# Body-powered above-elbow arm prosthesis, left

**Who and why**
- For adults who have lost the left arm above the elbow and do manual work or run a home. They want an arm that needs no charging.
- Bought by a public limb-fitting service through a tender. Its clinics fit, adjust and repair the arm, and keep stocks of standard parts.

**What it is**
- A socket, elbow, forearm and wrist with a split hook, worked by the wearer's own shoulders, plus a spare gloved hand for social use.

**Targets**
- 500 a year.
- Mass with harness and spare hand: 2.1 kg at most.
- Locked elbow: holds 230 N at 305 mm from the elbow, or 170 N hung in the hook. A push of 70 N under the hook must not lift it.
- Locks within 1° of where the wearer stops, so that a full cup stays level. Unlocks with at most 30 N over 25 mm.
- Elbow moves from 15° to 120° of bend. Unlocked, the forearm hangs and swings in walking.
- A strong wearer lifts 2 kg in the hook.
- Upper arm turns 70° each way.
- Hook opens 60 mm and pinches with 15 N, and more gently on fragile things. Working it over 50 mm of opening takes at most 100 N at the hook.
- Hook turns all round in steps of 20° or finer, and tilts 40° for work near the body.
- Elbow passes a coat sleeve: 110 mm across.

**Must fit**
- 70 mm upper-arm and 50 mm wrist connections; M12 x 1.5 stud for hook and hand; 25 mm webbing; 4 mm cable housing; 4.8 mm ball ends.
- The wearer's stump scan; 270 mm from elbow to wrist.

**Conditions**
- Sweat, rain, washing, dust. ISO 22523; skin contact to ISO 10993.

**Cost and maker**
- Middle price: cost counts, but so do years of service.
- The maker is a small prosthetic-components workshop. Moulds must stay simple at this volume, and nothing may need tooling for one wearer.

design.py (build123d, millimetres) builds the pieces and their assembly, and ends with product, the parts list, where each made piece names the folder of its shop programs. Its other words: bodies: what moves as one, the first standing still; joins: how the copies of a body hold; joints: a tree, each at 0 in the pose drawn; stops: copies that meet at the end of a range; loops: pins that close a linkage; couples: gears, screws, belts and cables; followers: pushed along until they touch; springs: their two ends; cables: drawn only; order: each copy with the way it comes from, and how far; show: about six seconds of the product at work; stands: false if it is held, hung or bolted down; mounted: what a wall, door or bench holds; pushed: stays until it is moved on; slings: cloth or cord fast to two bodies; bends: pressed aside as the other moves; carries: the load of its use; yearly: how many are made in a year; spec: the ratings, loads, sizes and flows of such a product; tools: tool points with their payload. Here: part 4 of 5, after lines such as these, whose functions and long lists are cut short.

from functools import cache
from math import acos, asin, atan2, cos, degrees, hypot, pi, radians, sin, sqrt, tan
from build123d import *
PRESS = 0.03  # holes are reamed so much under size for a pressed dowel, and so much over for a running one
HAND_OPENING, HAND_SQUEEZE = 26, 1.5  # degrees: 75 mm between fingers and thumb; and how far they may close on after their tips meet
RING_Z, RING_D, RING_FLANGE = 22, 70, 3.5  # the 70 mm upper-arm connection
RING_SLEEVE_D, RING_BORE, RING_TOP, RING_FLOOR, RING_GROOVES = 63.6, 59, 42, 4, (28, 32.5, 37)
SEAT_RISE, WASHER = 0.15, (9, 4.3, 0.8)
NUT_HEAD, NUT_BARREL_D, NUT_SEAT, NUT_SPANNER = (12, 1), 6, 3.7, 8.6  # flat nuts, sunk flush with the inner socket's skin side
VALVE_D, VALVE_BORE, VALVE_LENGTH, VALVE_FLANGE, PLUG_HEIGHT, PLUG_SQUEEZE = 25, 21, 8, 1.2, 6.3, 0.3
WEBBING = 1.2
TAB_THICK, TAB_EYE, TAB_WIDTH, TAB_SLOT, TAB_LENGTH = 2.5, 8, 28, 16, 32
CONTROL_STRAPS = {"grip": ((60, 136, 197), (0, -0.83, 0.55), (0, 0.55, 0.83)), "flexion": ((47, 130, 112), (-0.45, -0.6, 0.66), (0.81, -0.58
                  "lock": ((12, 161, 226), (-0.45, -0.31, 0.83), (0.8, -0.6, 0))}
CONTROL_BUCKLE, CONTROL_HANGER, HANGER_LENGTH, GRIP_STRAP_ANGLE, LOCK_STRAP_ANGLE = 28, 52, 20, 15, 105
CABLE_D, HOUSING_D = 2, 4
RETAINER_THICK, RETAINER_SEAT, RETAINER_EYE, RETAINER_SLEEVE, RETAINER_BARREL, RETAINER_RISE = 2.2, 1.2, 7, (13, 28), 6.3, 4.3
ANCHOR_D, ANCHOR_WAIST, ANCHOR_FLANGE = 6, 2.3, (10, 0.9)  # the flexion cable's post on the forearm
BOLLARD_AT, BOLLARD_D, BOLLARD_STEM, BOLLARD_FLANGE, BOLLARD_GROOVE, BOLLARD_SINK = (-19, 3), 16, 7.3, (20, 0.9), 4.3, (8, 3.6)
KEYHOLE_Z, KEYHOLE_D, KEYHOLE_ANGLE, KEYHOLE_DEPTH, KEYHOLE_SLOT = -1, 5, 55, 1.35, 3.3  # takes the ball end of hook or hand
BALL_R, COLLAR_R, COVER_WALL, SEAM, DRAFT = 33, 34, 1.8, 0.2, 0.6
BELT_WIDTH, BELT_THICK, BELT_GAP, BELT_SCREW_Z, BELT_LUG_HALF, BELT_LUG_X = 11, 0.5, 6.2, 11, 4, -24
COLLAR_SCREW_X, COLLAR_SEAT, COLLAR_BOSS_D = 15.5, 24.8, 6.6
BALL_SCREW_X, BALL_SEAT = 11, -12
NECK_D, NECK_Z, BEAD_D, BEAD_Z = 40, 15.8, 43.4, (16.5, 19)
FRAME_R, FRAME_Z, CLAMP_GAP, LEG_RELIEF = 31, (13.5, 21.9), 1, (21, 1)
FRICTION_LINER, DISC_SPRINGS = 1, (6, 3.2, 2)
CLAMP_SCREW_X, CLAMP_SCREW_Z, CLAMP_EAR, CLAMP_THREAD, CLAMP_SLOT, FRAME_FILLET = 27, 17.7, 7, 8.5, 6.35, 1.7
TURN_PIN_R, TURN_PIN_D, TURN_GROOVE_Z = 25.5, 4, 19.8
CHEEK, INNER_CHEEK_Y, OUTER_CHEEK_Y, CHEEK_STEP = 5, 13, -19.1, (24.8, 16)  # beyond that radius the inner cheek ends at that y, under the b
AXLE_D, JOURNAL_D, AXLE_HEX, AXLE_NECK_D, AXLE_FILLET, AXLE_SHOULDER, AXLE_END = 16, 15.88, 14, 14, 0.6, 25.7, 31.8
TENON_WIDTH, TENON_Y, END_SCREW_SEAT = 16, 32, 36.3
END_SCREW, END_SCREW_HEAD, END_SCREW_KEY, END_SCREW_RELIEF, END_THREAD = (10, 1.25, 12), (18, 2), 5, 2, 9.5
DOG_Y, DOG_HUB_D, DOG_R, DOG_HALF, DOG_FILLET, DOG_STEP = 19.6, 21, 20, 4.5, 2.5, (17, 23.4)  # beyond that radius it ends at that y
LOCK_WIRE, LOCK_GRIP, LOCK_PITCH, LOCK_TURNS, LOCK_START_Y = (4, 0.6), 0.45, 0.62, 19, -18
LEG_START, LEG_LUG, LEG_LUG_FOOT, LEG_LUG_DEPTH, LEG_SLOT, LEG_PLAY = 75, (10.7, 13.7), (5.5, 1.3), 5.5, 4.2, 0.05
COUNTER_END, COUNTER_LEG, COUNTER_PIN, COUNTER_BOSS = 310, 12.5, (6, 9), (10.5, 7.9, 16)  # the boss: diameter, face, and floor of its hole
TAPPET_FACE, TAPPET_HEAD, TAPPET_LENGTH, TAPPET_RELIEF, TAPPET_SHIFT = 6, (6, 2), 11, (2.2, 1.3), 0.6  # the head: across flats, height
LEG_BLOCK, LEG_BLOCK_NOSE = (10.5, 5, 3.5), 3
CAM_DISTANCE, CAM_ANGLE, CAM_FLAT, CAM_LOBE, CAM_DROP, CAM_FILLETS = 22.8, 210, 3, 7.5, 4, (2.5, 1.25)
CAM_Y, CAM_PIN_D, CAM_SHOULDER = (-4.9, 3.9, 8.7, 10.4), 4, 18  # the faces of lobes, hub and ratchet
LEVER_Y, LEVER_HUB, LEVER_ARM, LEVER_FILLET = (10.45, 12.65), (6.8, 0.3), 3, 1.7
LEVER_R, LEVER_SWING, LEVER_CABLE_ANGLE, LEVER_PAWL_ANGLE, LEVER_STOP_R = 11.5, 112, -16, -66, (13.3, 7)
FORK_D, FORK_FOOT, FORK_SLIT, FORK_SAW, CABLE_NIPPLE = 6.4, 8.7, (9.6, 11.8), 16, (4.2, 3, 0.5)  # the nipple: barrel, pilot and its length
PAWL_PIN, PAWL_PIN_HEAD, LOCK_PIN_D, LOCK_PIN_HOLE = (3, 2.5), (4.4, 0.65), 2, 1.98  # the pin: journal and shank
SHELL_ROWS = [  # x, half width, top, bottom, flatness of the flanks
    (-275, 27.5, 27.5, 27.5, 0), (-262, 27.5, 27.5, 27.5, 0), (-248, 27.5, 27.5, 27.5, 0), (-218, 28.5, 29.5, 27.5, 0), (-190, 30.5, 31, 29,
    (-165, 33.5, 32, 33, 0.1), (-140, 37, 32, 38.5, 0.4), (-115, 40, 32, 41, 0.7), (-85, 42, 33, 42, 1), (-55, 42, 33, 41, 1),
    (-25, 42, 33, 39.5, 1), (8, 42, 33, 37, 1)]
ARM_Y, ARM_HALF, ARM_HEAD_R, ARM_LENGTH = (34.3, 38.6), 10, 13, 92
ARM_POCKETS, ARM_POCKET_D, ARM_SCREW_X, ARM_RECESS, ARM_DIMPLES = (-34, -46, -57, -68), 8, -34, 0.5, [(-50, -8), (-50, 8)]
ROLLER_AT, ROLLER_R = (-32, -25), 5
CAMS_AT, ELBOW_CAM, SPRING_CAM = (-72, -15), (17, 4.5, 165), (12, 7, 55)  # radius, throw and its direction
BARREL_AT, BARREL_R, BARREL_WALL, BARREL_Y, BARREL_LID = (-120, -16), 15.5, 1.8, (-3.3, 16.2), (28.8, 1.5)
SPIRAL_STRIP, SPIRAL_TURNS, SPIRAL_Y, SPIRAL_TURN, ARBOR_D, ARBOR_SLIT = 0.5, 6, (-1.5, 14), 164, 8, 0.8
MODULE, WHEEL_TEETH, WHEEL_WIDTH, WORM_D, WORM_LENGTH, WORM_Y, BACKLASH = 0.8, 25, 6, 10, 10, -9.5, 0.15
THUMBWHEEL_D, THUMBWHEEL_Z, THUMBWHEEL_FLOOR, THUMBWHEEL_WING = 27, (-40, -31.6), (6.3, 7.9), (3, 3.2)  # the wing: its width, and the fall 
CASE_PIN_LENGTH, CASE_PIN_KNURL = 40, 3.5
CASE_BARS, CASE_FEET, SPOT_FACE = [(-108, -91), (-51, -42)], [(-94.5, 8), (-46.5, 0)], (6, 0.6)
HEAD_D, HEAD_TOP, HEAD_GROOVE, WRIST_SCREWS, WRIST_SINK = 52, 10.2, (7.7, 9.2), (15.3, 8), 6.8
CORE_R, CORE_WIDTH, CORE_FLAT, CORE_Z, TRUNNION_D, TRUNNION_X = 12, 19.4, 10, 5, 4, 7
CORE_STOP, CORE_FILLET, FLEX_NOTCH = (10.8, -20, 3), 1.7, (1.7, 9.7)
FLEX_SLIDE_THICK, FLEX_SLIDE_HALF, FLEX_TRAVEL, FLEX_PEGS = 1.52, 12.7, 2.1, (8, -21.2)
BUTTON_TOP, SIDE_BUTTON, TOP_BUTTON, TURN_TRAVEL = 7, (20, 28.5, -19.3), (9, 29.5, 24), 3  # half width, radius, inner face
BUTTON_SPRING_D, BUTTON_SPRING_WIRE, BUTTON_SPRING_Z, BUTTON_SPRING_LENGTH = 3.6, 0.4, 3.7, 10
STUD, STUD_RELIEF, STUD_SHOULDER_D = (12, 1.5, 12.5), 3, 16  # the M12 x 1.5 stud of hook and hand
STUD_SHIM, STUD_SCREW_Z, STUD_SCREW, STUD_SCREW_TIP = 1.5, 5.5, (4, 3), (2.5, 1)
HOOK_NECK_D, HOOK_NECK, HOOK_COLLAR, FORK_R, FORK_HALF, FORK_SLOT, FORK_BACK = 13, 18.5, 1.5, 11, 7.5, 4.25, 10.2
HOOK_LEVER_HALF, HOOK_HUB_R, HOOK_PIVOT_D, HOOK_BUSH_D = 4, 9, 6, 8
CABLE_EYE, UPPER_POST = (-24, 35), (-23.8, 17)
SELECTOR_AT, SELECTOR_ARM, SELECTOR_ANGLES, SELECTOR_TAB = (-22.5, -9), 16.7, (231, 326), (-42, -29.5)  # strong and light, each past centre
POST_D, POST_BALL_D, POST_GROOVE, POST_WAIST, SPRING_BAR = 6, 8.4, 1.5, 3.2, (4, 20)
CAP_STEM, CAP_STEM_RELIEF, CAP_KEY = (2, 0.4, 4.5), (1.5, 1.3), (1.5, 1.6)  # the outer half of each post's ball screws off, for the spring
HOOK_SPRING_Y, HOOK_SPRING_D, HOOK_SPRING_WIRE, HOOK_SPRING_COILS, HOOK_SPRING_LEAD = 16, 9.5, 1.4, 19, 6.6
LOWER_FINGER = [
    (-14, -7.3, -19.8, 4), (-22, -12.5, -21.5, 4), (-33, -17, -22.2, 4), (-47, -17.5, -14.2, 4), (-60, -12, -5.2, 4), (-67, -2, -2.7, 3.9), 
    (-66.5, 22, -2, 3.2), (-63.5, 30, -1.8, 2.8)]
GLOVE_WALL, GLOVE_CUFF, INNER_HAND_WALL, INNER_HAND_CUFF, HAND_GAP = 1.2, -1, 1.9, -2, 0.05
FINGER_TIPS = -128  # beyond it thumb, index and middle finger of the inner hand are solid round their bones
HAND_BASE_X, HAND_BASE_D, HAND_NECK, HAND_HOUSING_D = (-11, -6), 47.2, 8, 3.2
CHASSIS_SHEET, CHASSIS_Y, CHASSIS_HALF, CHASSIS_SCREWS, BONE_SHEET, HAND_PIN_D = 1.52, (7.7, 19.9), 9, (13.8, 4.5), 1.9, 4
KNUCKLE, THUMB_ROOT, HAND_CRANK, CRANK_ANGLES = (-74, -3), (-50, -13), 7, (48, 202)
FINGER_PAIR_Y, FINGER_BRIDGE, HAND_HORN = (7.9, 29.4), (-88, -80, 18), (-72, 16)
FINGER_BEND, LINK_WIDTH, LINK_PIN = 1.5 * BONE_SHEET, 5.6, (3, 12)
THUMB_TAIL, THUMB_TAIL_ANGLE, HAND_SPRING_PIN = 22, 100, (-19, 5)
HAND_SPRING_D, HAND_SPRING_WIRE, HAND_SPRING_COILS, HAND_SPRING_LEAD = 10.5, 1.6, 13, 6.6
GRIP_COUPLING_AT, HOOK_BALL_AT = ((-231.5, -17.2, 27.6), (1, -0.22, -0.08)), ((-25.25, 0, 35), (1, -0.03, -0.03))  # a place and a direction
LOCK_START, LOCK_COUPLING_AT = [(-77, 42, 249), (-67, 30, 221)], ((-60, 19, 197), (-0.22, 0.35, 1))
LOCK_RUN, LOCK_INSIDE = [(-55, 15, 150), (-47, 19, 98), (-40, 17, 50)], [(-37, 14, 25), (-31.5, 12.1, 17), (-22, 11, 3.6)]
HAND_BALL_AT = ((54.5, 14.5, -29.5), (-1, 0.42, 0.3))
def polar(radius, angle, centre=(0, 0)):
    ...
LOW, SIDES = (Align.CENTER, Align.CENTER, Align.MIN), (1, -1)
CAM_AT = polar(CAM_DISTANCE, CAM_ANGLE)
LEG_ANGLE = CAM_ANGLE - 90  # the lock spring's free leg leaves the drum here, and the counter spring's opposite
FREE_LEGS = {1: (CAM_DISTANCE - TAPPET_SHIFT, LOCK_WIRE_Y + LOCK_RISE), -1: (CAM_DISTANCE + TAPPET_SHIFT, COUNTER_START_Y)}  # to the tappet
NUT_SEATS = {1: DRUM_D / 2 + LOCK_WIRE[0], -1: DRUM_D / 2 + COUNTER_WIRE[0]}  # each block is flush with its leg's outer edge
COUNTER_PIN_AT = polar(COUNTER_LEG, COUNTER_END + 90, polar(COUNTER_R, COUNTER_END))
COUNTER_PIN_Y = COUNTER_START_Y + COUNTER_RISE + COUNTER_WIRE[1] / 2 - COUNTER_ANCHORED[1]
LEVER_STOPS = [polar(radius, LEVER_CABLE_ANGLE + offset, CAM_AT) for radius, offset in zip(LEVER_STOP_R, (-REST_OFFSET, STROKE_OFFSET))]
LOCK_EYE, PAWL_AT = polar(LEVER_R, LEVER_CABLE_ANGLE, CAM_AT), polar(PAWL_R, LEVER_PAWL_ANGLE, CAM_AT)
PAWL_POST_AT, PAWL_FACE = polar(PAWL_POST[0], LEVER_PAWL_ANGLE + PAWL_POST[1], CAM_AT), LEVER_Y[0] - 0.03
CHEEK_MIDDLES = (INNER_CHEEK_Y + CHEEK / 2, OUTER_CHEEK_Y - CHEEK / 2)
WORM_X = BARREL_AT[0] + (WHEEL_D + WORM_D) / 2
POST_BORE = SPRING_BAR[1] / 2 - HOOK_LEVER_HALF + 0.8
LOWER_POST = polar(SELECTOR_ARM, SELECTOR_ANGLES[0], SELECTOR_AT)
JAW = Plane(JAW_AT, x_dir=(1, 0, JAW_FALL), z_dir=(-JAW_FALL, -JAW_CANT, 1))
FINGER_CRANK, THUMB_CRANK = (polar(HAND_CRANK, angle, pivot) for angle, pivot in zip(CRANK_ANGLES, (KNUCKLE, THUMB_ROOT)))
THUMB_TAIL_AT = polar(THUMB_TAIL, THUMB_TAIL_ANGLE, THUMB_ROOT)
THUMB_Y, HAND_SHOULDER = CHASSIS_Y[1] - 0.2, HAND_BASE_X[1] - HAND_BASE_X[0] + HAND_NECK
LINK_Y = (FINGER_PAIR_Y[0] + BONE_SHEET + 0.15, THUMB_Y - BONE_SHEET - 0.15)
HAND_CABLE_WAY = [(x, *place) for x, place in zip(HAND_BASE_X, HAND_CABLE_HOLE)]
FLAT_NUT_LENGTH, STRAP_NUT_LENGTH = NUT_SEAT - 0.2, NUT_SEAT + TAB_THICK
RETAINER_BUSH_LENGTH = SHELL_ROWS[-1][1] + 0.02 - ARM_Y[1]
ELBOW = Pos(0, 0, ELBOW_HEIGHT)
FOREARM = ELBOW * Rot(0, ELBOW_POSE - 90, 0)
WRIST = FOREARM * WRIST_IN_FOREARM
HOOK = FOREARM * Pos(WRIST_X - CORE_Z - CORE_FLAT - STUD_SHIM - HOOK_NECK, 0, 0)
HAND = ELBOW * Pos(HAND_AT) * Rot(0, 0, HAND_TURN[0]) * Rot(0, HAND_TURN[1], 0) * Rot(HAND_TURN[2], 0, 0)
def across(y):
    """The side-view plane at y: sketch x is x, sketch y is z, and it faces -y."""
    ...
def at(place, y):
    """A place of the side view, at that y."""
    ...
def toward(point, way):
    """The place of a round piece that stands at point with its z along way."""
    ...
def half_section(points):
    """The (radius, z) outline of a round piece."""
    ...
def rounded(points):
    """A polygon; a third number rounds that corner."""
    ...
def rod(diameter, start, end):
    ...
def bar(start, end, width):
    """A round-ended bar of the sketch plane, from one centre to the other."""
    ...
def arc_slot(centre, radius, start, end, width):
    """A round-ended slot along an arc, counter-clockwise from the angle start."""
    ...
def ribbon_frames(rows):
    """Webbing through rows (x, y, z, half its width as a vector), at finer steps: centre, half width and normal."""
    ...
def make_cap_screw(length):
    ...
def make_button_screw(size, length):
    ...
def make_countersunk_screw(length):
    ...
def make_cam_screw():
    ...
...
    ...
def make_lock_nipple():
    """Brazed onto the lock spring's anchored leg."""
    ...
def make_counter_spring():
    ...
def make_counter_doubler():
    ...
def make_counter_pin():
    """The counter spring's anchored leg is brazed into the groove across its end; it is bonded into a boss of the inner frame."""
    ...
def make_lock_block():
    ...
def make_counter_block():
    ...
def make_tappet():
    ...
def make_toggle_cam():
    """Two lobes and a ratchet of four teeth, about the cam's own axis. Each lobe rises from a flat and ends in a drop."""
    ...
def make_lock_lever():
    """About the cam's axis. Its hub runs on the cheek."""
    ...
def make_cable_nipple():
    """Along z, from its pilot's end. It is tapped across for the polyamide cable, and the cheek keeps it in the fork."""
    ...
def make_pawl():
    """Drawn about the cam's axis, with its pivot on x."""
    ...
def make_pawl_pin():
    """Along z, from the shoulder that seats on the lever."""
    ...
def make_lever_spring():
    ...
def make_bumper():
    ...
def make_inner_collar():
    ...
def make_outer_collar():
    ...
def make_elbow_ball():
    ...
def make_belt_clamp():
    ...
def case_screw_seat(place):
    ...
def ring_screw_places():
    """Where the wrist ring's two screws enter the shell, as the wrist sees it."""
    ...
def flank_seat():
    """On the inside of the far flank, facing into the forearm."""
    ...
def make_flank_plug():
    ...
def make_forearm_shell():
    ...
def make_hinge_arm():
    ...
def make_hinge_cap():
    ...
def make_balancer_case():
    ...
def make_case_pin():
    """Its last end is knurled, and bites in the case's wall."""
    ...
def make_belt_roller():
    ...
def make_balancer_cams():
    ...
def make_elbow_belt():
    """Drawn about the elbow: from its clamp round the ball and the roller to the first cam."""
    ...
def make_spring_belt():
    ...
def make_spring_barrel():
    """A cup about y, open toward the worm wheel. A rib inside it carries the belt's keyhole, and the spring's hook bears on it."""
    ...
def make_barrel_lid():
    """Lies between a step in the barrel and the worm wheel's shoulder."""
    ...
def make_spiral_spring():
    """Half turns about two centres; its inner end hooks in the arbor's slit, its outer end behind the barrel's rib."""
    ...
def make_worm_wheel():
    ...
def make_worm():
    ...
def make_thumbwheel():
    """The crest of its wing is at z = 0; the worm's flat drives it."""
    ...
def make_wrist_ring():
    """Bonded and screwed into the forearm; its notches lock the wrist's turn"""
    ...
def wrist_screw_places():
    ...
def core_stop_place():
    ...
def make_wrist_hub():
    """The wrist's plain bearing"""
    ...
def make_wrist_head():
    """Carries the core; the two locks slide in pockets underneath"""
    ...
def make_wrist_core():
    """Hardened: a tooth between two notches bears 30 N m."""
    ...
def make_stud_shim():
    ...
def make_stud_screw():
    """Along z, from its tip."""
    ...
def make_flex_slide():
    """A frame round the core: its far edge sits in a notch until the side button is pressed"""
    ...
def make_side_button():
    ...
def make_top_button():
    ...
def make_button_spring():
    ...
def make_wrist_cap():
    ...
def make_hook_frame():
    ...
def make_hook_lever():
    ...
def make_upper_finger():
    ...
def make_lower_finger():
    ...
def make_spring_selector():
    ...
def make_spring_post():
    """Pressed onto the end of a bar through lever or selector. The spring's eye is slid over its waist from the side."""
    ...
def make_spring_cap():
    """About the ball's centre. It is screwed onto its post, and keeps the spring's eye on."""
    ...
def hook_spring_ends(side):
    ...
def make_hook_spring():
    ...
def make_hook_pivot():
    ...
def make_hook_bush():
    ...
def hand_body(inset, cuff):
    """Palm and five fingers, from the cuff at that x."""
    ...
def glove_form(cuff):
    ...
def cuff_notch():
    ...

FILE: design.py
def make_glove():
    with BuildPart() as glove:
        add(glove_form(GLOVE_CUFF))
        add(hand_body(GLOVE_WALL, GLOVE_CUFF + 1), mode=Mode.SUBTRACT)
        add(cuff_notch(), mode=Mode.SUBTRACT)
    return glove.part


def inner_hand_room():
    """The room for the mechanism. In the three tips that pinch it narrows to a slit for each bone."""
    with BuildPart(mode=Mode.PRIVATE) as tips:
        with Locations((FINGER_TIPS, 0, 0)):
            Box(50, 50, 150, align=(Align.MAX, Align.MIN, Align.CENTER))
        for bone, y in ((finger_bone(), FINGER_PAIR_Y[0] + BONE_SHEET), (finger_bone(), FINGER_PAIR_Y[1]), (thumb_bone(), THUMB_Y)):
            extrude(across(y + HAND_GAP) * Face(bone.outer_wire().offset_2d(HAND_GAP)), BONE_SHEET + 2 * HAND_GAP, dir=(0, -1, 0), mode=Mode.SUBTRACT)
    return hand_body(GLOVE_WALL + HAND_GAP + INNER_HAND_WALL, INNER_HAND_CUFF + 1) - tips.part


def make_inner_hand():
    """The soft hand under the glove"""
    with BuildPart() as inner:
        add(hand_body(GLOVE_WALL + HAND_GAP, INNER_HAND_CUFF))
        add(inner_hand_room(), mode=Mode.SUBTRACT)
        add(cuff_notch(), mode=Mode.SUBTRACT)
    return inner.part


def hand_cable_hole():
    return [Vector(-z, y, x - HAND_BASE_X[0]) for x, y, z in HAND_CABLE_WAY]


def make_hand_base():
    """Along z, from its inner face."""
    size, _, length = STUD
    thick, radius, neck = HAND_BASE_X[1] - HAND_BASE_X[0], HAND_BASE_D / 2, STUD_SHOULDER_D / 2
    with BuildPart() as base:
        revolve(half_section([(0, 0), (radius - 0.8, 0), (radius, 0.8), (radius, thick), (neck, thick), (neck, HAND_SHOULDER), (size / 2 - 1.1, HAND_SHOULDER),
                              (size / 2 - 1.1, HAND_SHOULDER + STUD_RELIEF), (size / 2, HAND_SHOULDER + STUD_RELIEF),
                              (size / 2, HAND_SHOULDER + length - 1), (size / 2 - 1, HAND_SHOULDER + length), (0, HAND_SHOULDER + length)]))
        y, z = CHASSIS_SCREWS
        with Locations((z, y), (-z, y)):
            Hole(1.5)
        inner, outer = hand_cable_hole()
        add(rod(HAND_HOUSING_D + 0.2, inner * 1.5 - outer * 0.5, outer * 1.5 - inner * 0.5), mode=Mode.SUBTRACT)
    return base.part


def folded_channel(outline, inside, thick, radius, back):
    """Two cheeks of that outline (side view, without the bend), joined by a web whose outer face is the side-view line back."""
    (start, end), (near, far) = back, inside
    along = (Vector(end) - Vector(start)).normalized()
    plane = Plane(at(start, 0), x_dir=(0, 1, 0), z_dir=at(tuple(along), 0))
    inward = 1 if plane.y_dir.dot(at(tuple(outline.center()), 0) - plane.origin) > 0 else -1
    leg = 1.01 * inward * (radius + thick)
    section = rounded([(near - thick, leg), (near - thick, 0, radius + thick), (far + thick, 0, radius + thick), (far + thick, leg),
                       (far, leg), (far, inward * thick, radius), (near, inward * thick, radius), (near, leg)])
    with BuildPart(mode=Mode.PRIVATE) as channel:
        extrude(plane * section, (Vector(end) - Vector(start)).length, dir=plane.z_dir)
        extrude(across(near) * outline, thick)
        extrude(across(far + thick) * outline, thick)
    return channel.part


def chassis_cheek():
    root = HAND_BASE_X[0] - 2 * CHASSIS_SHEET
    with BuildSketch(mode=Mode.PRIVATE) as cheek:
        add(rounded([(root, -CHASSIS_HALF), (root, CHASSIS_HALF), (-36, CHASSIS_HALF, 10), (-45, 14.5, 4), (-63, 13, 4), (-80, -1, 4.5), (-77, -9, 4.5),
                     (-54, -22.5, 6), (-36, -CHASSIS_HALF, 10)]))
        with Locations(KNUCKLE, THUMB_ROOT):
            Circle((HAND_PIN_D - PRESS) / 2, mode=Mode.SUBTRACT)
        with Locations(HAND_SPRING_PIN):
            Circle((3 - PRESS) / 2, mode=Mode.SUBTRACT)
        add(arc_slot(THUMB_ROOT, THUMB_TAIL, THUMB_TAIL_ANGLE - HAND_SQUEEZE + 0.3, THUMB_TAIL_ANGLE + HAND_OPENING - 0.3, 3.3),
            mode=Mode.SUBTRACT)  # stops the thumb
    return cheek.sketch.face()


def make_hand_chassis():
    y, z = CHASSIS_SCREWS
    with BuildPart() as chassis:
        add(folded_channel(chassis_cheek(), CHASSIS_Y, CHASSIS_SHEET, CHASSIS_SHEET, ((HAND_BASE_X[0], -CHASSIS_HALF), (HAND_BASE_X[0], CHASSIS_HALF))))
        for side in (1, -1):
            add(rod(3.4, (0, y, side * z), (HAND_BASE_X[0] - 2, y, side * z)), mode=Mode.SUBTRACT)
    return chassis.part


def finger_bone():
    front, rear, top = FINGER_BRIDGE
    root = top - BONE_SHEET - FINGER_BEND
    with BuildSketch(mode=Mode.PRIVATE) as bone:
        add(rounded([(front, root), (-102, 13.2, 60), (-125.5, 5.8, 40), (-143.3, -11, 40), (-152.5, -26, 1.5), (-149, -28, 1.5), (-139.7, -14.3, 30),
                     (-123, -0.5, 30), (-101, 6.5, 30), (-85, 4, 12),
                     (-78, -8.5, 4.5), (-68, -7, 4.5), (-65.3, 2.5, 4), (HAND_HORN[0] + 3, HAND_HORN[1] + 3, 2.6), (HAND_HORN[0] - 3, HAND_HORN[1] + 3, 2.6),
                     (rear + 3, root - 1, 1), (rear, root - 1), (rear, root)]))
        with Locations(KNUCKLE):
            Circle((HAND_PIN_D + PRESS) / 2, mode=Mode.SUBTRACT)
        with Locations(FINGER_CRANK):
            Circle((LINK_PIN[0] + PRESS) / 2, mode=Mode.SUBTRACT)
        with Locations(HAND_HORN):
            Circle(1.1, mode=Mode.SUBTRACT)
    return bone.sketch.face()


def make_finger_pair():
    front, rear, top = FINGER_BRIDGE
    with BuildPart() as pair:
        add(folded_channel(finger_bone(), (FINGER_PAIR_Y[0] + BONE_SHEET, FINGER_PAIR_Y[1] - BONE_SHEET), BONE_SHEET, FINGER_BEND, ((front, top), (rear, top))))
    return pair.part


def thumb_bone():
    return rounded([(-45.5, -17, 4), (-51.4, 12.2, 2.8), (-57.4, 11.2, 2.8), (-54, -8, 4), (-78, -33.5, 30), (-102, -43.5, 40), (-125, -43, 60), (-145.5, -36, 1.8),
                    (-147, -40.5, 1.8), (-125, -49.5, 60), (-101, -51.5, 40), (-73, -41.5, 30), (-56, -22, 20)])


def make_thumb():
    with BuildPart() as thumb:
        with BuildSketch():
            add(thumb_bone())
            with Locations(THUMB_ROOT):
                Circle(HAND_PIN_D / 2 + 0.12, mode=Mode.SUBTRACT)
            with Locations(THUMB_CRANK):
                Circle((LINK_PIN[0] + PRESS) / 2, mode=Mode.SUBTRACT)
            with Locations(THUMB_TAIL_AT):
                Circle((3 - PRESS) / 2, mode=Mode.SUBTRACT)
        extrude(amount=BONE_SHEET)
    return thumb.part


def make_hand_link():
    """Along x. It fills the room between finger and thumb, so that its two pins work in shear; their ends run on the chassis."""
    ends = [(0, 0), ((Vector(THUMB_CRANK) - Vector(FINGER_CRANK)).length, 0)]
    with BuildPart() as link:
        with BuildSketch():
            add(bar(*ends, LINK_WIDTH))
            with Locations(*ends):
                Circle((LINK_PIN[0] - PRESS) / 2, mode=Mode.SUBTRACT)
        extrude(amount=LINK_Y[1] - LINK_Y[0])
    return link.part


def make_hand_spacer():
    return sleeve(5.6, HAND_PIN_D + 0.1, CHASSIS_Y[1] - CHASSIS_Y[0] - BONE_SHEET - 0.4)


def hand_spring_ends():
    y = CHASSIS_Y[0] + HAND_SPRING_D / 2 + 0.15
    return hooked(at(HAND_SPRING_PIN, y), at(THUMB_TAIL_AT, y), (3 + HAND_SPRING_WIRE) / 2)


def make_hand_spring():
    rear, front = hand_spring_ends()
    return tension_spring(HAND_SPRING_D, HAND_SPRING_WIRE, (front - rear).length, HAND_SPRING_LEAD)


# ---------------------------------------------------------------- Places of the small pieces


def on_y(place, y, side=1):
    """The place of a round piece at a point of the side view, with its z along y."""
    return Pos(at(place, y)) * Rot(-90 * side, 0, 0)


def arm_seat(side):
    """The plane of the forearm's flank at the screw in a hinge arm."""
    return Plane((ARM_SCREW_X, side * (SHELL_ROWS[-1][1] + 0.02), 0), x_dir=(-1, 0, 0.03), z_dir=(0, side, 0))


def seat(name, rise=0.0):
    return ELBOW * screw_seat(name).offset(rise).location


def tappet_place(side, aside):
    """On the axis of the lock spring's (1) or the counter spring's (-1) tappet, so far from the cam's; x runs along the leg."""
    (along, y), outward = FREE_LEGS[side], polar(side, LEG_ANGLE)
    return Plane(at(polar(side * aside, LEG_ANGLE, polar(along, CAM_ANGLE)), y), x_dir=at(polar(1, CAM_ANGLE), 0), z_dir=at(outward, 0)).location


def spring_place(ends):
    return Plane(ends[0], x_dir=(ends[1] - ends[0]).cross(Vector(0, 1, 0)), z_dir=ends[1] - ends[0]).location


STRAP_SEATS, LINER_SEATS, RETAINER_SEATS = ("front wing", "rear wing"), ("side", "back"), ("grip cable", "flexion cable")
HANGERS = {name: ELBOW * control_plane(name).location * Pos(CONTROL_HANGER, 0, 0) for name in CONTROL_STRAPS}
NIPPLE_PLACE = Plane(at(on_leg(LEG_LUG[1] + LEG_PLAY, 0), LOCK_START_Y), x_dir=at(polar(1, LEG_START), 0), z_dir=at(polar(1, LEG_START - 90), 0)).location
COUNTER_PIN_PLACE = Plane(at(COUNTER_PIN_AT, COUNTER_PIN_Y), x_dir=at(polar(1, COUNTER_END + 90), 0), z_dir=(0, 1, 0)).location
LOCK_CABLE_WAY = (at(LOCK_INSIDE[-1][::2], 0) - at(LOCK_EYE, 0)).normalized()
CABLE_NIPPLE_PLACE = Plane(at(LOCK_EYE, FORK_FOOT), x_dir=LOCK_CABLE_WAY, z_dir=(0, 1, 0)).location
WORM_PLACE = FOREARM * Pos(WORM_X, WORM_Y, 0) * Rot(0, 0, -SPIRAL_TURN * WHEEL_TEETH)
LINK_PLACE = Plane(at(FINGER_CRANK, LINK_Y[0]), x_dir=at(THUMB_CRANK, 0) - at(FINGER_CRANK, 0), z_dir=(0, 1, 0)).location
COUPLING = FOREARM * Plane(GRIP_COUPLING_AT[0], x_dir=Vector(GRIP_COUPLING_AT[1]).cross(Vector(0, 1, 0)), z_dir=GRIP_COUPLING_AT[1]).location
COUPLED_BALL = COUPLING * Pos(0, 0, KEYHOLE_Z) * Rot(180, 0, 0)

if __name__ == "__main__":
    outer_socket, inner_socket, flat_nut, valve_tube, valve_plug = make_outer_socket(), make_inner_socket(), make_flat_nut(), make_valve_tube(), make_valve_plug()
    lamination_ring, ring_cap, strap_tab, strap_sleeve, harness_ring = make_lamination_ring(), make_ring_cap(), make_strap_tab(), make_strap_sleeve(), make_harness_ring()
    front_strap, rear_strap, armpit_strap, armpit_pad, buckle = make_front_strap(), make_rear_strap(), make_armpit_strap(), make_armpit_pad(), make_buckle()
    retainer, grip_coupling, lock_coupling, ball_end = make_retainer(), make_grip_coupling(), make_lock_coupling(), make_ball_end()
    inner_frame, outer_frame, elbow_bush, axle, end_screw = make_inner_frame(), make_outer_frame(), make_elbow_bush(), make_axle(), make_end_screw()
    lock_spring, toggle_cam, lock_lever, pawl, pawl_pin = make_lock_spring(), make_toggle_cam(), make_lock_lever(), make_pawl(), make_pawl_pin()
    cable_nipple, lever_spring, bumper, cam_screw = make_cable_nipple(), make_lever_spring(), make_bumper(), make_cam_screw()
    lock_block, counter_block, tappet, thin_nut, turntable_neck = make_lock_block(), make_counter_block(), make_tappet(), make_thin_nut(), make_turntable_neck()
    inner_collar, outer_collar, elbow_ball, belt_clamp = make_inner_collar(), make_outer_collar(), make_elbow_ball(), make_belt_clamp()
    forearm_shell, hinge_arm, hinge_cap = make_forearm_shell(), make_hinge_arm(), make_hinge_cap()
    case, belt_roller, balancer_cams, elbow_belt, spring_belt = make_balancer_case(), make_belt_roller(), make_balancer_cams(), make_elbow_belt(), make_spring_belt()
    spring_barrel, barrel_lid, spiral_spring = make_spring_barrel(), make_barrel_lid(), make_spiral_spring()

    worm_wheel, worm, thumbwheel, spring_selector = make_worm_wheel(), make_worm(), make_thumbwheel(), make_spring_selector()
    wrist_ring, wrist_hub, wrist_head, wrist_core, wrist_cap = make_wrist_ring(), make_wrist_hub(), make_wrist_head(), make_wrist_core(), make_wrist_cap()
    flex_slide, side_button, top_button, button_spring = make_flex_slide(), make_side_button(), make_top_button(), make_button_spring()
    hook_frame, hook_lever, upper_finger, lower_finger = make_hook_frame(), make_hook_lever(), make_upper_finger(), make_lower_finger()
    spring_post, hook_spring, hook_pivot, hook_bush, clip = make_spring_post(), make_hook_spring(), make_hook_pivot(), make_hook_bush(), make_clip()
    glove, inner_hand, hand_base, hand_chassis, finger_pair = make_glove(), make_inner_hand(), make_hand_base(), make_hand_chassis(), make_finger_pair()
    thumb, hand_link, hand_spacer, hand_spring = make_thumb(), make_hand_link(), make_hand_spacer(), make_hand_spring()
    retainer_bush, cable_anchor, stop_dog, case_pin, tapping_screw = make_retainer_bush(), make_cable_anchor(), make_stop_dog(), make_case_pin(), make_tapping_screw()
    strap_nut, grip_strap, flexion_strap, cable_hanger = make_strap_nut(), make_grip_strap(), make_flexion_strap(), make_cable_hanger()
    lock_nipple, counter_spring, counter_pin, friction_liner = make_lock_nipple(), make_counter_spring(), make_counter_pin(), make_friction_liner()
    drive_hub, washer, disc_springs, brim, lock_strap = make_drive_hub(), sleeve(*WASHER), sleeve(*DISC_SPRINGS), make_brim(), make_lock_strap()
    cable_bollard, stud_shim, stud_screw, spring_cap = make_cable_bollard(), make_stud_shim(), make_stud_screw(), make_spring_cap()
    flank_plug, lock_doubler, counter_doubler = make_flank_plug(), make_lock_doubler(), make_counter_doubler()

    assembly = Compound(children=[
        ELBOW * outer_socket,  # Outer socket-1
        ELBOW * inner_socket,  # Inner socket-1
        ELBOW * brim,  # Brim-1
        ELBOW * lamination_ring,  # Lamination ring-1
        ELBOW * turntable_neck,  # Turntable neck-1
        *[ELBOW * Pos(*place, RING_Z + RING_FLOOR) * make_button_screw(4, 10) for place in neck_screw_places()],  # Neck screw
        ELBOW * Pos(0, 0, RING_Z + RING_FLOOR) * ring_cap,  # Ring cap-1
        ELBOW * Pos(0, TURN_PIN_R, TURN_GROOVE_Z + 0.2) * make_dowel(TURN_PIN_D, 6),  # Turntable stop-1
        ELBOW * valve_seat().location * valve_tube,  # Valve tube-1
        ELBOW * valve_seat().location * Pos(0, 0, VALVE_FLANGE - VALVE_LENGTH) * valve_plug,  # Valve plug-1
        *[seat(name, -NUT_SEAT) * flat_nut for name in (*LINER_SEATS, *RETAINER_SEATS)],  # Flat nut
        *[seat(name, -NUT_SEAT) * strap_nut for name in STRAP_SEATS],  # Strap nut
        *[seat(name, SEAT_RISE) * make_button_screw(4, 4) for name in LINER_SEATS],  # Liner screw
        *[seat(name, SEAT_RISE + RETAINER_SEAT) * make_button_screw(4, 6) for name in RETAINER_SEATS],  # Socket screw
        *[seat(name, SEAT_RISE + TAB_THICK + WASHER[2]) * make_button_screw(4, 8) for name in STRAP_SEATS],  # Strap screw
        *[seat(name, SEAT_RISE + TAB_THICK) * washer for name in STRAP_SEATS],  # Strap washer
        *[seat(name, SEAT_RISE) * strap_tab for name in STRAP_SEATS],  # Strap tab
        seat("front wing") * strap_sleeve,  # Strap sleeve-1
        ELBOW * front_strap,  # Front strap-1
        ELBOW * rear_strap,  # Rear strap-1
        ELBOW * armpit_strap,  # Armpit strap-1
        ELBOW * armpit_pad,  # Armpit pad-1
        ELBOW * harness_ring_plane().location * harness_ring,  # Harness ring-1
        ELBOW * buckle_plane().location * buckle,  # Buckle-1
        ELBOW * control_plane("grip").location * Pos(CONTROL_BUCKLE, 0, 0) * buckle,  # Buckle-2
        ELBOW * control_plane("flexion").location * Pos(CONTROL_BUCKLE, 0, 0) * buckle,  # Buckle-3
        ELBOW * control_plane("lock").location * Pos(CONTROL_BUCKLE, 0, 0) * buckle,  # Buckle-4
        ELBOW * lock_strap,  # Lock strap-1
        ELBOW * grip_strap,  # Grip strap-1
        ELBOW * flexion_strap,  # Flexion strap-1
        *[place * cable_hanger for place in HANGERS.values()],  # Cable hanger
        *[seat(name, SEAT_RISE) * retainer for name in RETAINER_SEATS],  # Socket retainer
        FOREARM * arm_seat(-1).location * retainer,  # Forearm retainer-1
        FOREARM * arm_seat(-1).offset(-RETAINER_BUSH_LENGTH).location * retainer_bush,  # Retainer bush-1
        FOREARM * arm_seat(-1).offset(RETAINER_SEAT).location * make_button_screw(4, 8),  # Retainer screw-1
        FOREARM * arm_seat(1).offset(-RETAINER_BUSH_LENGTH).location * cable_anchor,  # Cable anchor-1
        FOREARM * arm_seat(1).offset(ANCHOR_WAIST + ANCHOR_FLANGE[1]).location * make_button_screw(4, 10),  # Anchor screw-1
        FOREARM * on_y(BOLLARD_AT, ARM_Y[1]) * cable_bollard,  # Cable bollard-1
        FOREARM * on_y(BOLLARD_AT, ARM_Y[1] + bollard_length() - BOLLARD_SINK[1]) * make_button_screw(4, 10),  # Bollard screw-1
        ELBOW * toward(*LOCK_COUPLING_AT) * lock_coupling,  # Lock coupling-1
        COUPLING * grip_coupling,  # Grip coupling-1
        HOOK * toward(*HOOK_BALL_AT) * ball_end,  # Ball end-1
        HAND * toward(*HAND_BALL_AT) * ball_end,  # Ball end-2
        COUPLED_BALL * ball_end,  # Ball end-3

        ELBOW * inner_frame,  # Inner frame-1
        ELBOW * outer_frame,  # Outer frame-1
        *[ELBOW * on_y((x, CLAMP_SCREW_Z), -CLAMP_EAR, -1) * make_cap_screw(12) for x in (-CLAMP_SCREW_X, CLAMP_SCREW_X)],  # Clamp screw
        ELBOW * on_y((CLAMP_SCREW_X, CLAMP_SCREW_Z), -CLAMP_EAR) * disc_springs,  # Disc springs-1
        ELBOW * Pos(0, 0, BEAD_Z[0]) * friction_liner,  # Friction liner-1
        *[ELBOW * on_y((0, 0), y + side * CHEEK / 2, side) * elbow_bush for y, side in zip(CHEEK_MIDDLES, SIDES)],  # Elbow bush
        *[ELBOW * on_y(bumper_place(side), DOG_Y) * bumper for side in SIDES],  # Bumper
        ELBOW * lock_spring,  # Lock spring-1
        ELBOW * lock_doubler,  # Lock doubler-1
        ELBOW * NIPPLE_PLACE * lock_nipple,  # Lock nipple-1
        ELBOW * counter_spring,  # Counter spring-1
        ELBOW * counter_doubler,  # Counter doubler-1
        ELBOW * COUNTER_PIN_PLACE * counter_pin,  # Counter pin-1
        ELBOW * tappet_place(1, NUT_SEATS[1] - LEG_BLOCK[2]) * lock_block,  # Lock block-1
        ELBOW * tappet_place(-1, NUT_SEATS[-1] - LEG_BLOCK[2]) * counter_block,  # Counter block-1
        *[ELBOW * tappet_place(side, TAPPET_FACE) * tappet for side in SIDES],  # Tappet
        *[ELBOW * tappet_place(side, NUT_SEATS[side]) * Rot(0, 0, 30) * thin_nut for side in SIDES],  # Tappet nut
        ELBOW * Pos(*back_stop_place(), FRAME_Z[1] - 16.1) * make_dowel(LOCK_PIN_D, 16),  # Back stop-1
        ELBOW * Pos(at(CAM_AT, 0)) * toggle_cam,  # Toggle cam-1
        ELBOW * on_y(CAM_AT, INNER_CHEEK_Y - CAM_SHOULDER, -1) * cam_screw,  # Cam screw-1
        ELBOW * Pos(at(CAM_AT, 0)) * lock_lever,  # Lock lever-1
        ELBOW * CABLE_NIPPLE_PLACE * cable_nipple,  # Cable nipple-1
        ELBOW * Pos(at(CAM_AT, 0)) * across(PAWL_FACE).location * Rot(0, 0, LEVER_PAWL_ANGLE) * pawl,  # Pawl-1
        ELBOW * on_y(PAWL_AT, LEVER_Y[0]) * pawl_pin,  # Pawl pin-1
        ELBOW * on_y(PAWL_POST_AT, PAWL_FACE - 0.05, -1) * make_dowel(LOCK_PIN_D, 3),  # Pawl post-1
        ELBOW * on_y(LEVER_STOPS[0], INNER_CHEEK_Y + CHEEK - 0.5, -1) * make_dowel(LOCK_PIN_D, 14),  # Rest pin-1
        ELBOW * on_y(LEVER_STOPS[1], LEVER_Y[0] + 0.15) * make_dowel(LOCK_PIN_D, 6),  # Stroke pin-1
        ELBOW * lever_spring,  # Lever spring-1
        ELBOW * inner_collar,  # Inner collar-1
        ELBOW * outer_collar,  # Outer collar-1
        *[ELBOW * on_y((COLLAR_SCREW_X, CLAMP_SCREW_Z), side * (COLLAR_SEAT + COVER_WALL), side) * make_button_screw(2.5, 6) for side in SIDES],  # Collar screw
        ELBOW * elbow_ball,  # Elbow ball-1
        *[ELBOW * toward((BALL_SCREW_X, y, BALL_SEAT - 1.5), (0, 0, -1)) * make_button_screw(2.5, 6) for y in CHEEK_MIDDLES],  # Ball screw
        ELBOW * belt_clamp,  # Belt clamp-1
        ELBOW * toward((-COLLAR_R - 0.1, 0, BELT_SCREW_Z), (-1, 0, 0)) * make_countersunk_screw(10),  # Belt screw-1
        ELBOW * elbow_belt,  # Elbow belt-1

        FOREARM * on_y((0, 0), 0) * axle,  # Axle-1
        FOREARM * stop_dog,  # Stop dog-1
        *[FOREARM * on_y((0, 0), side * AXLE_SHOULDER, side) * drive_hub for side in SIDES],  # Drive hub
        *[FOREARM * Rot(90 - 90 * side, 0, 0) * hinge_arm for side in SIDES],  # Hinge arm
        *[FOREARM * on_y((0, 0), side * END_SCREW_SEAT, side) * end_screw for side in SIDES],  # End screw
        *[FOREARM * Rot(90 - 90 * side, 0, 0) * hinge_cap for side in SIDES],  # Hinge cap
        FOREARM * forearm_shell,  # Forearm shell-1
        FOREARM * flank_seat().location * flank_plug,  # Flank plug-1
        FOREARM * case,  # Balancer case-1
        *[FOREARM * toward(case_screw_seat(place), (0, 0, -1)) * tapping_screw for place in CASE_FEET],  # Case screw
        *[FOREARM * on_y(place, -CASE_PIN_LENGTH / 2) * case_pin for place in (ROLLER_AT, CAMS_AT, BARREL_AT)],  # Case pin
        FOREARM * on_y(ROLLER_AT, 0) * belt_roller,  # Belt roller-1
        FOREARM * balancer_cams,  # Balancer cams-1
        FOREARM * spring_belt,  # Spring belt-1
        FOREARM * Pos(at(BARREL_AT, 0)) * spring_barrel,  # Spring barrel-1
        FOREARM * on_y(BARREL_AT, BARREL_Y[0]) * barrel_lid,  # Barrel lid-1
        FOREARM * Pos(at(BARREL_AT, 0)) * Rot(0, -SPIRAL_TURN, 0) * spiral_spring,  # Spiral spring-1
        FOREARM * on_y(BARREL_AT, WORM_Y) * Rot(0, 0, -SPIRAL_TURN) * worm_wheel,  # Worm wheel-1
        WORM_PLACE * Pos(0, 0, BARREL_AT[1]) * worm,  # Worm-1
        WORM_PLACE * Pos(0, 0, THUMBWHEEL_Z[0]) * thumbwheel,  # Thumbwheel-1
        WORM_PLACE * Pos(0, 0, THUMBWHEEL_Z[0] + 1.5) * Rot(180, 0, 0) * make_button_screw(2.5, 6),  # Thumbwheel screw-1

        WRIST * wrist_ring,  # Wrist ring-1
        *[WRIST * place * Pos(0, 0, -0.15) * make_countersunk_screw(6) for place in ring_screw_places()],  # Ring screw
        WRIST * wrist_hub,  # Wrist hub-1
        WRIST * wrist_head,  # Wrist head-1
        *[WRIST * Pos(*place, HEAD_TOP - 0.04) * make_countersunk_screw(20) for place in wrist_screw_places()],  # Wrist screw
        WRIST * Pos(0, 0, CORE_Z) * wrist_core,  # Wrist core-1
        WRIST * toward((0, -STUD[0] / 2, CORE_Z + STUD_SCREW_Z), (0, -1, 0)) * stud_screw,  # Stud screw-1
        *[WRIST * toward((side * TRUNNION_X, 0, CORE_Z), (side, 0, 0)) * make_dowel(TRUNNION_D, 8) for side in SIDES],  # Trunnion
        WRIST * toward((-18, *core_stop_place()), (1, 0, 0)) * make_dowel(CORE_STOP[2], 36),  # Core stop-1
        WRIST * Pos(0, 0, 0.08) * flex_slide,  # Flex slide-1
        WRIST * side_button,  # Side button-1
        WRIST * top_button,  # Top button-1
        WRIST * toward((TRUNNION_X + 8, 0, BUTTON_SPRING_Z), (1, 0, 0)) * button_spring,  # Button spring-1
        WRIST * toward((0, SIDE_BUTTON[2] + FLEX_TRAVEL, BUTTON_SPRING_Z), (0, -1, 0)) * button_spring,  # Button spring-2
        WRIST * wrist_cap,  # Wrist cap-1

        HOOK * hook_frame,  # Hook frame-1
        HOOK * toward((HOOK_NECK, 0, 0), (1, 0, 0)) * stud_shim,  # Stud shim-1
        HOOK * JAW.location * lower_finger,  # Lower finger-1
        HOOK * hook_lever,  # Hook lever-1
        HOOK * JAW.location * upper_finger,  # Upper finger-1
        HOOK * on_y((0, 0), 0.05 - FORK_SLOT) * hook_bush,  # Hook bush-1
        HOOK * on_y((0, 0), -FORK_HALF, -1) * hook_pivot,  # Hook pivot-1
        HOOK * on_y((0, 0), FORK_HALF + 0.07) * clip,  # Pivot clip-1
        HOOK * spring_selector,  # Spring selector-1
        HOOK * on_y(SELECTOR_AT, -7) * make_dowel(4, 14),  # Selector pin-1
        *[HOOK * on_y(place, -SPRING_BAR[1] / 2) * make_dowel(*SPRING_BAR) for place in (UPPER_POST, LOWER_POST)],  # Spring bar
        *[HOOK * on_y(place, side * HOOK_LEVER_HALF, side) * spring_post for place in (UPPER_POST, LOWER_POST) for side in SIDES],  # Spring post
        *[HOOK * on_y(place, side * HOOK_SPRING_Y, side) * spring_cap for place in (UPPER_POST, LOWER_POST) for side in SIDES],  # Spring cap
        *[HOOK * spring_place(hook_spring_ends(side)) * hook_spring for side in SIDES],  # Hook spring

        HAND * glove,  # Glove-1
        HAND * inner_hand,  # Inner hand-1
        HAND * Pos(HAND_BASE_X[0], 0, 0) * Rot(0, 90, 0) * hand_base,  # Hand base-1
        HAND * toward((HAND_BASE_X[0] + HAND_SHOULDER, 0, 0), (1, 0, 0)) * stud_shim,  # Stud shim-2
        HAND * hand_chassis,  # Hand chassis-1
        *[HAND * toward((HAND_BASE_X[0] - CHASSIS_SHEET, CHASSIS_SCREWS[0], side * CHASSIS_SCREWS[1]), (-1, 0, 0)) * make_cap_screw(6) for side in SIDES],  # Chassis screw
        HAND * finger_pair,  # Finger pair-1
        HAND * across(THUMB_Y).location * thumb,  # Thumb-1
        HAND * LINK_PLACE * hand_link,  # Hand link-1
        *[HAND * on_y(place, (sum(CHASSIS_Y) - LINK_PIN[1]) / 2) * make_dowel(*LINK_PIN) for place in (FINGER_CRANK, THUMB_CRANK)],  # Link pin
        HAND * on_y(KNUCKLE, 6) * make_dowel(HAND_PIN_D, 24),  # Knuckle pin-1
        HAND * on_y(THUMB_ROOT, sum(CHASSIS_Y) / 2 - 8) * make_dowel(HAND_PIN_D, 16),  # Thumb pin-1
        HAND * on_y(HAND_SPRING_PIN, sum(CHASSIS_Y) / 2 - 8) * make_dowel(3, 16),  # Hand spring pin-1
        HAND * on_y(THUMB_TAIL_AT, sum(CHASSIS_Y) / 2 - 8) * make_dowel(3, 16),  # Tail pin-1
        HAND * on_y(KNUCKLE, FINGER_PAIR_Y[0] + BONE_SHEET + 0.1) * hand_spacer,  # Hand spacer-1
        HAND * on_y(THUMB_ROOT, CHASSIS_Y[0] + 0.1) * hand_spacer,  # Hand spacer-2
        HAND * spring_place(hand_spring_ends()) * hand_spring,  # Hand spring-1
    ])

# ---------------------------------------------------------------- The product


def point(frame, *place):
    return [round(v, 3) for v in (frame * Pos(*place)).position]


def way(frame, *vector):
    return [round(v, 5) for v in ((frame * Pos(*vector)).position - frame.position).normalized()]


def copies(name, count):
    return [f"{name}-{k + 1}" for k in range(count)]


def made(material, finish, **more):
    return {"material": material, "finish": finish, **more}


def thread(male, size, pitch, start, end):
    return {"male": male, "d": size, "pitch": pitch, "from": list(start), "to": list(end)}


def hinge(name, on, moves, frame, place, axis=(0, 1, 0), **more):
    return {"name": name, "type": "hinge", "on": on, "moves": moves, "at": point(frame, place), "axis": way(frame, axis), **more}


def cable(diameter, finish, *stretches):
    """Each stretch: a body, its frame, and points in that frame."""
    route = [(body, Vector(point(frame, p))) for body, frame, *points in stretches for p in points]
    ways = [((p - route[max(k - 1, 0)][1]).normalized() if k else Vector()) + ((route[k + 1][1] - p).normalized() if k + 1 < len(route) else Vector())
            for k, (_, p) in enumerate(route)]
    return {"d": diameter, "finish": finish, "through": [[body, list(p), way(Pos(), w)] for (body, p), w in zip(route, ways)]}


def put(names, frame, vector, travel, **more):
    return {"put": [names] if isinstance(names, str) else names, "from": way(frame, vector), "travel": travel, **more}


def put_by(names, frame, *moves):
    return {"put": [names] if isinstance(names, str) else names, "path": [[round(v, 3) for v in (frame * Pos(move)).position - frame.position] for move in moves]}


def first(name):
    return {"put": [name]}


def in_place(name, how):
    return {"put": [name], "in_place": how}


def screwed_in(name, vector, pitch, turns):
    """A left-handed coil goes in between the turns of another, about the elbow's axis."""
    return put(name, ELBOW, vector, round(pitch * (turns + 1), 2), lead=-pitch, at=point(ELBOW, 0, 0, 0))


def tappet_steps(block, side):
    frame, number = ELBOW * tappet_place(side, 0), SIDES.index(side) + 1
    return put(block, frame, X, 8), put(f"Tappet-{number}", frame, -Z, 8), put(f"Tappet nut-{number}", frame, Z, 5)


X, Y, Z = Vector(1, 0, 0), Vector(0, 1, 0), Vector(0, 0, 1)
TAN, SKIN, WHITE, IVORY, STEEL, ALLOY = "#d9a474 plastic", "#c8925f rubber", "#f0efe9 plastic", "#e4e2d6 plastic", "stainless steel", "aluminium"
WEBBING_FINISH = "#dddbe4 fabric"
MADE = {
    "Outer socket": made("PA12", WHITE), "Inner socket": made("PA12", IVORY, flexible=True), "Lamination ring": made("aluminium 7075-T6", ALLOY),
    "Ring cap": made("ABS", TAN),
    "Turntable neck": made("aluminium 7075-T6", ALLOY, threads=[thread(False, 4, 0.7, (*place, RING_Z), (*place, NECK_Z)) for place in neck_screw_places()]),
    "Valve tube": made("PVC", "black plastic"), "Valve plug": made("silicone", "black rubber"),
    "Flat nut": made("stainless steel 303", STEEL, threads=[thread(False, 4, 0.7, (0, 0, -NUT_HEAD[1]), (0, 0, FLAT_NUT_LENGTH))]),
    "Strap nut": made("stainless steel 303", STEEL, threads=[thread(False, 4, 0.7, (0, 0, -NUT_HEAD[1]), (0, 0, STRAP_NUT_LENGTH))]),
    "Strap tab": made("PP", IVORY), "Socket retainer": made("stainless steel 304", STEEL, folder="retainer"),
    "Forearm retainer": made("stainless steel 304", STEEL, folder="retainer"),
    "Retainer bush": made("stainless steel 303", STEEL), "Cable anchor": made("stainless steel 303", STEEL),
    "Cable bollard": made("aluminium 7075-T6", "grey anodised"),
    "Lock coupling": made("stainless steel 303", STEEL), "Grip coupling": made("stainless steel 303", STEEL), "Ball end": made("stainless steel 303", STEEL),
    "Inner frame": made("aluminium 7075-T6", ALLOY), "Outer frame": made("aluminium 7075-T6", ALLOY), "Elbow bush": made("phosphor bronze", "bronze"),
    "Bumper": made("rubber NBR", "black rubber"), "Friction liner": made("acetal (POM)", "white plastic"),
    "Lock spring": made("stainless steel 420", STEEL), "Counter spring": made("stainless steel 420", STEEL, flexible=True),
    "Lock nipple": made("stainless steel 420", STEEL), "Counter pin": made("stainless steel 420", STEEL), "Toggle cam": made("stainless steel 420", STEEL),
    **{name: made("stainless steel 304", STEEL, threads=[thread(False, 3, 0.5, (0, 0, 0), (0, 0, LEG_BLOCK[2]))]) for name in ("Lock block", "Counter block")},
    "Tappet": made("stainless steel 420", STEEL, threads=[thread(True, 3, 0.5, (0, 0, TAPPET_HEAD[1] + TAPPET_RELIEF[1]), (0, 0, TAPPET_LENGTH))]),
    "Lock lever": made("brass C360", "brass"), "Pawl": made("stainless spring steel 301", STEEL), "Pawl pin": made("phosphor bronze", "bronze"),
    "Cable nipple": made("stainless steel 303", STEEL), "Stop dog": made("aluminium 7075-T6", ALLOY),
    "Lever spring": made("stainless spring steel 301", STEEL, flexible=True),
    "Inner collar": made("ABS", TAN), "Outer collar": made("ABS", TAN), "Elbow ball": made("ABS", TAN), "Belt clamp": made("ABS", TAN),
    "Axle": made("stainless steel 420", STEEL,
                 threads=[thread(False, *END_SCREW[:2], (0, 0, side * AXLE_END), (0, 0, side * (AXLE_END - END_THREAD))) for side in SIDES]),
    "Drive hub": made("aluminium 7075-T6", "#d9a474 paint"),
    "Hinge arm": made("aluminium 7075-T6", "#d9a474 paint"), "Hinge cap": made("ABS", TAN), "Forearm shell": made("PA6", TAN),
    "End screw": made("stainless steel 303", STEEL, threads=[thread(True, *END_SCREW[:2], (0, 0, -END_SCREW_RELIEF), (0, 0, -END_SCREW[2]))]),
    "Balancer case": made("PA6-GF30", "black plastic"), "Belt roller": made("acetal (POM)", "white plastic"), "Balancer cams": made("acetal (POM)", "white plastic"),
    "Spring barrel": made("PA6-GF30", "black plastic"), "Barrel lid": made("acetal (POM)", "white plastic"), "Worm wheel": made("brass C360", "brass"),
    "Worm": made("stainless steel 303", STEEL), "Case pin": made("stainless steel 303", STEEL), "Thumbwheel": made("ABS", TAN),

    "Wrist ring": made("aluminium 7075-T6", ALLOY), "Wrist hub": made("acetal (POM)", "black plastic"), "Wrist head": made("aluminium 7075-T6", "black anodised"),
    "Wrist core": made("stainless steel 420", STEEL, threads=[thread(False, *STUD[:2], (0, 0, CORE_FLAT), (0, 0, -CORE_FLAT)),
                                                              thread(False, STUD_SCREW[0], 0.7, (0, -CORE_R, STUD_SCREW_Z), (0, -STUD[0] / 2, STUD_SCREW_Z))]),
    "Stud shim": made("stainless steel 303", STEEL),
    "Flex slide": made("stainless spring steel 301", STEEL), "Side button": made("ABS", TAN), "Top button": made("stainless steel 304", STEEL),
    "Button spring": made("stainless steel 304", STEEL),
    "Wrist cap": made("ABS", TAN),
    "Hook frame": made("stainless steel 17-4PH", "polished stainless steel",
                       threads=[thread(True, *STUD[:2], (HOOK_NECK + STUD_RELIEF, 0, 0), (HOOK_NECK + STUD[2], 0, 0))]),
    "Hook lever": made("stainless steel 304", "polished stainless steel"), "Upper finger": made("stainless steel 420", STEEL),
    "Lower finger": made("stainless steel 17-4PH", STEEL),
    "Hook bush": made("phosphor bronze", "bronze"), "Hook pivot": made("stainless steel 303", STEEL),
    "Spring selector": made("stainless steel 304", "polished stainless steel"),
    "Spring post": made("stainless steel 303", STEEL,
                        threads=[thread(False, *CAP_STEM[:2], (0, 0, HOOK_SPRING_Y - HOOK_LEVER_HALF + POST_GROOVE / 2), (0, 0, POST_BORE))]),
    "Spring cap": made("stainless steel 303", STEEL,
                       threads=[thread(True, *CAP_STEM[:2], (0, 0, POST_GROOVE / 2 - CAP_STEM_RELIEF[1]), (0, 0, POST_GROOVE / 2 - CAP_STEM[2]))]),
    "Hook spring": made("spring steel", "nickel"),
    "Glove": made("silicone", SKIN), "Inner hand": made("silicone", SKIN),
    "Hand base": made("aluminium 7075-T6", ALLOY, threads=[thread(True, *STUD[:2], (0, 0, HAND_SHOULDER + STUD_RELIEF), (0, 0, HAND_SHOULDER + STUD[2]))]),
    "Hand chassis": made("stainless steel 304", STEEL), "Finger pair": made("stainless steel 420", STEEL), "Thumb": made("stainless spring steel 301", STEEL),
    "Hand link": made("aluminium 7075-T6", ALLOY), "Hand spacer": made("acetal (POM)", "white plastic"), "Hand spring": made("spring steel", "nickel"),
    "Lock doubler": made("stainless steel 420", STEEL), "Counter doubler": made("stainless steel 420", STEEL)}
# Screws in metal go in with medium thread locker; the friction screw is kept by its disc springs.
STANDARD = {
    "Turntable stop": "ISO2338 4x6", "Socket screw": "ISO7380 M4x6", "Retainer screw": "ISO7380 M4x8", "Clamp screw": "ISO4762 M3x12",
    "Anchor screw": "ISO7380 M4x10", "Bollard screw": "ISO7380 M4x10",
    "Pawl post": "ISO2338 2x3", "Spring bar": "ISO2338 4x20", "Link pin": "ISO2338 3x12", "Tail pin": "ISO2338 3x16",
    "Back stop": "ISO2338 2x16", "Rest pin": "ISO2338 2x14", "Stroke pin": "ISO2338 2x6", "Collar screw": "ISO7380 M2.5x6", "Ball screw": "ISO7380 M2.5x6",
    "Belt screw": "ISO10642 M3x10", "Case screw": "TAPPING 2.9x9.5", "Thumbwheel screw": "ISO7380 M2.5x6", "Wrist screw": "ISO10642 M3x20",
    "Liner screw": "ISO7380 M4x4", "Strap screw": "ISO7380 M4x8", "Strap washer": "ISO7089 M4", "Ring screw": "ISO10642 M3x6",
    "Trunnion": "ISO2338 4x8", "Core stop": "ISO2338 3x36", "Neck screw": "ISO7380 M4x10", "Tappet nut": "ISO4035 M3",
    "Pivot clip": "DIN6799 5", "Selector pin": "ISO2338 4x14", "Chassis screw": "ISO4762 M3x6", "Knuckle pin": "ISO2338 4x24", "Thumb pin": "ISO2338 4x16",
    "Hand spring pin": "ISO2338 3x16"}
BOUGHT = {
    "Front strap": made("fabric", WEBBING_FINISH, bought="elastic webbing 25 mm", grams=6),
    "Lock strap": made("fabric", WEBBING_FINISH, bought="polyester webbing 25 mm, 150 long", grams=3),
    "Brim": made("TPU", "#e4e2d6 rubber", bought="soft polyurethane edge trim, 40 Shore A, round-backed U section 6 x 9 for a 1.5 mm wall, 670 long", grams=24),
    "Rear strap": made("fabric", WEBBING_FINISH, bought="polyester webbing 20 mm", grams=4),
    "Armpit strap": made("fabric", WEBBING_FINISH, bought="polyester webbing 25 mm", grams=20),
    "Grip strap": made("fabric", WEBBING_FINISH, bought="polyester webbing 25 mm, 130 long", grams=3),
    "Flexion strap": made("fabric", WEBBING_FINISH, bought="polyester webbing 25 mm, 160 long", grams=3),
    "Cable hanger": made("stainless steel", STEEL, bought="prosthetic cable hanger for 25 mm webbing", grams=3),
    "Disc springs": made("stainless spring steel 301", STEEL, bought="stack of disc springs 6 x 3.2 x 0.3, three nested pairs", grams=0.3),
    "Armpit pad": made("foam", "#dedee0 rubber", bought="armpit pad for 25 mm webbing", grams=6),
    "Strap sleeve": made("silicone", "#dcdcc8 rubber", bought="flat silicone tube 30 mm", grams=2),
    "Flank plug": made("rubber NBR", "black rubber", bought="rubber blanking plug for a 5 mm hole", grams=0.2),
    "Harness ring": made("PA6", IVORY, bought="harness ring 30 mm", grams=4),
    "Buckle": made("stainless steel", STEEL, bought="slide buckle 25 mm", grams=4),
    "Stud screw": made("stainless steel", STEEL, bought="set screw M4 x 3 with a brass tip", grams=0.3,
                       threads=[thread(True, STUD_SCREW[0], 0.7, (0, 0, STUD_SCREW_TIP[1] + STUD_SCREW[1]), (0, 0, STUD_SCREW_TIP[1]))]),
    "Cam screw": made("stainless steel", STEEL, bought="shoulder screw 4 x 18, M3", grams=3,
                      threads=[thread(True, 3, 0.5, (0, 0, -CAM_SHOULDER), (0, 0, -CAM_SHOULDER - 4.5))]),
    "Elbow belt": made("fabric", "#e0dcb0 fabric", bought="woven aramid belt 11 x 0.5, one end sewn round a 2.5 mm spring pin", grams=1),
    "Spring belt": made("fabric", "#e0dcb0 fabric", bought="woven aramid belt 7 x 0.5, both ends sewn round 2.5 mm spring pins", grams=1),
    "Spiral spring": made("stainless spring steel 301", STEEL, bought="spiral spring 15.5 x 0.5, 0.8 N m", grams=16, flexible=True)}

RETAINED = [(x, 0, RETAINER_RISE) for x in RETAINER_SLEEVE]
OVER_SCREW = [(-14, 0, 5), (0, 0, 5.4), *RETAINED]
PAST_RETAINER = (RETAINER_SLEEVE[1] + 10, 0, RETAINER_RISE)
OVER_BOLLARD = [at(polar((BOLLARD_D + CABLE_D) / 2, angle, BOLLARD_AT), ARM_Y[1] + RETAINER_BUSH_LENGTH + BOLLARD_FLANGE[1] + CABLE_D / 2 + 0.1) for angle in (105, 145)]
IN_HANGER = [(HANGER_LENGTH - 6, 0, 0), (HANGER_LENGTH + 1, 0, 0)]
UNDER_FRONT_STRAP = [centre - normal * (WEBBING / 2 + CABLE_D / 2 + 0.1) for centre, _, normal in ribbon_frames(front_rows())[18:6:-2]]
NYLON, COIL = "#f2f0ea plastic", "stainless steel"
HOOK_TIP = point(HOOK * JAW.location, LOWER_FINGER[6][:3])


product = {
    "name": "Body-powered above-elbow arm prosthesis",
    "yearly": 500,
    "pieces": {
        **{name: {"folder": name.lower().replace(" ", "_"), **piece} for name, piece in MADE.items()},
        **{name: {"bought": standard, "material": "stainless steel", "finish": STEEL} for name, standard in STANDARD.items()},
        **BOUGHT},
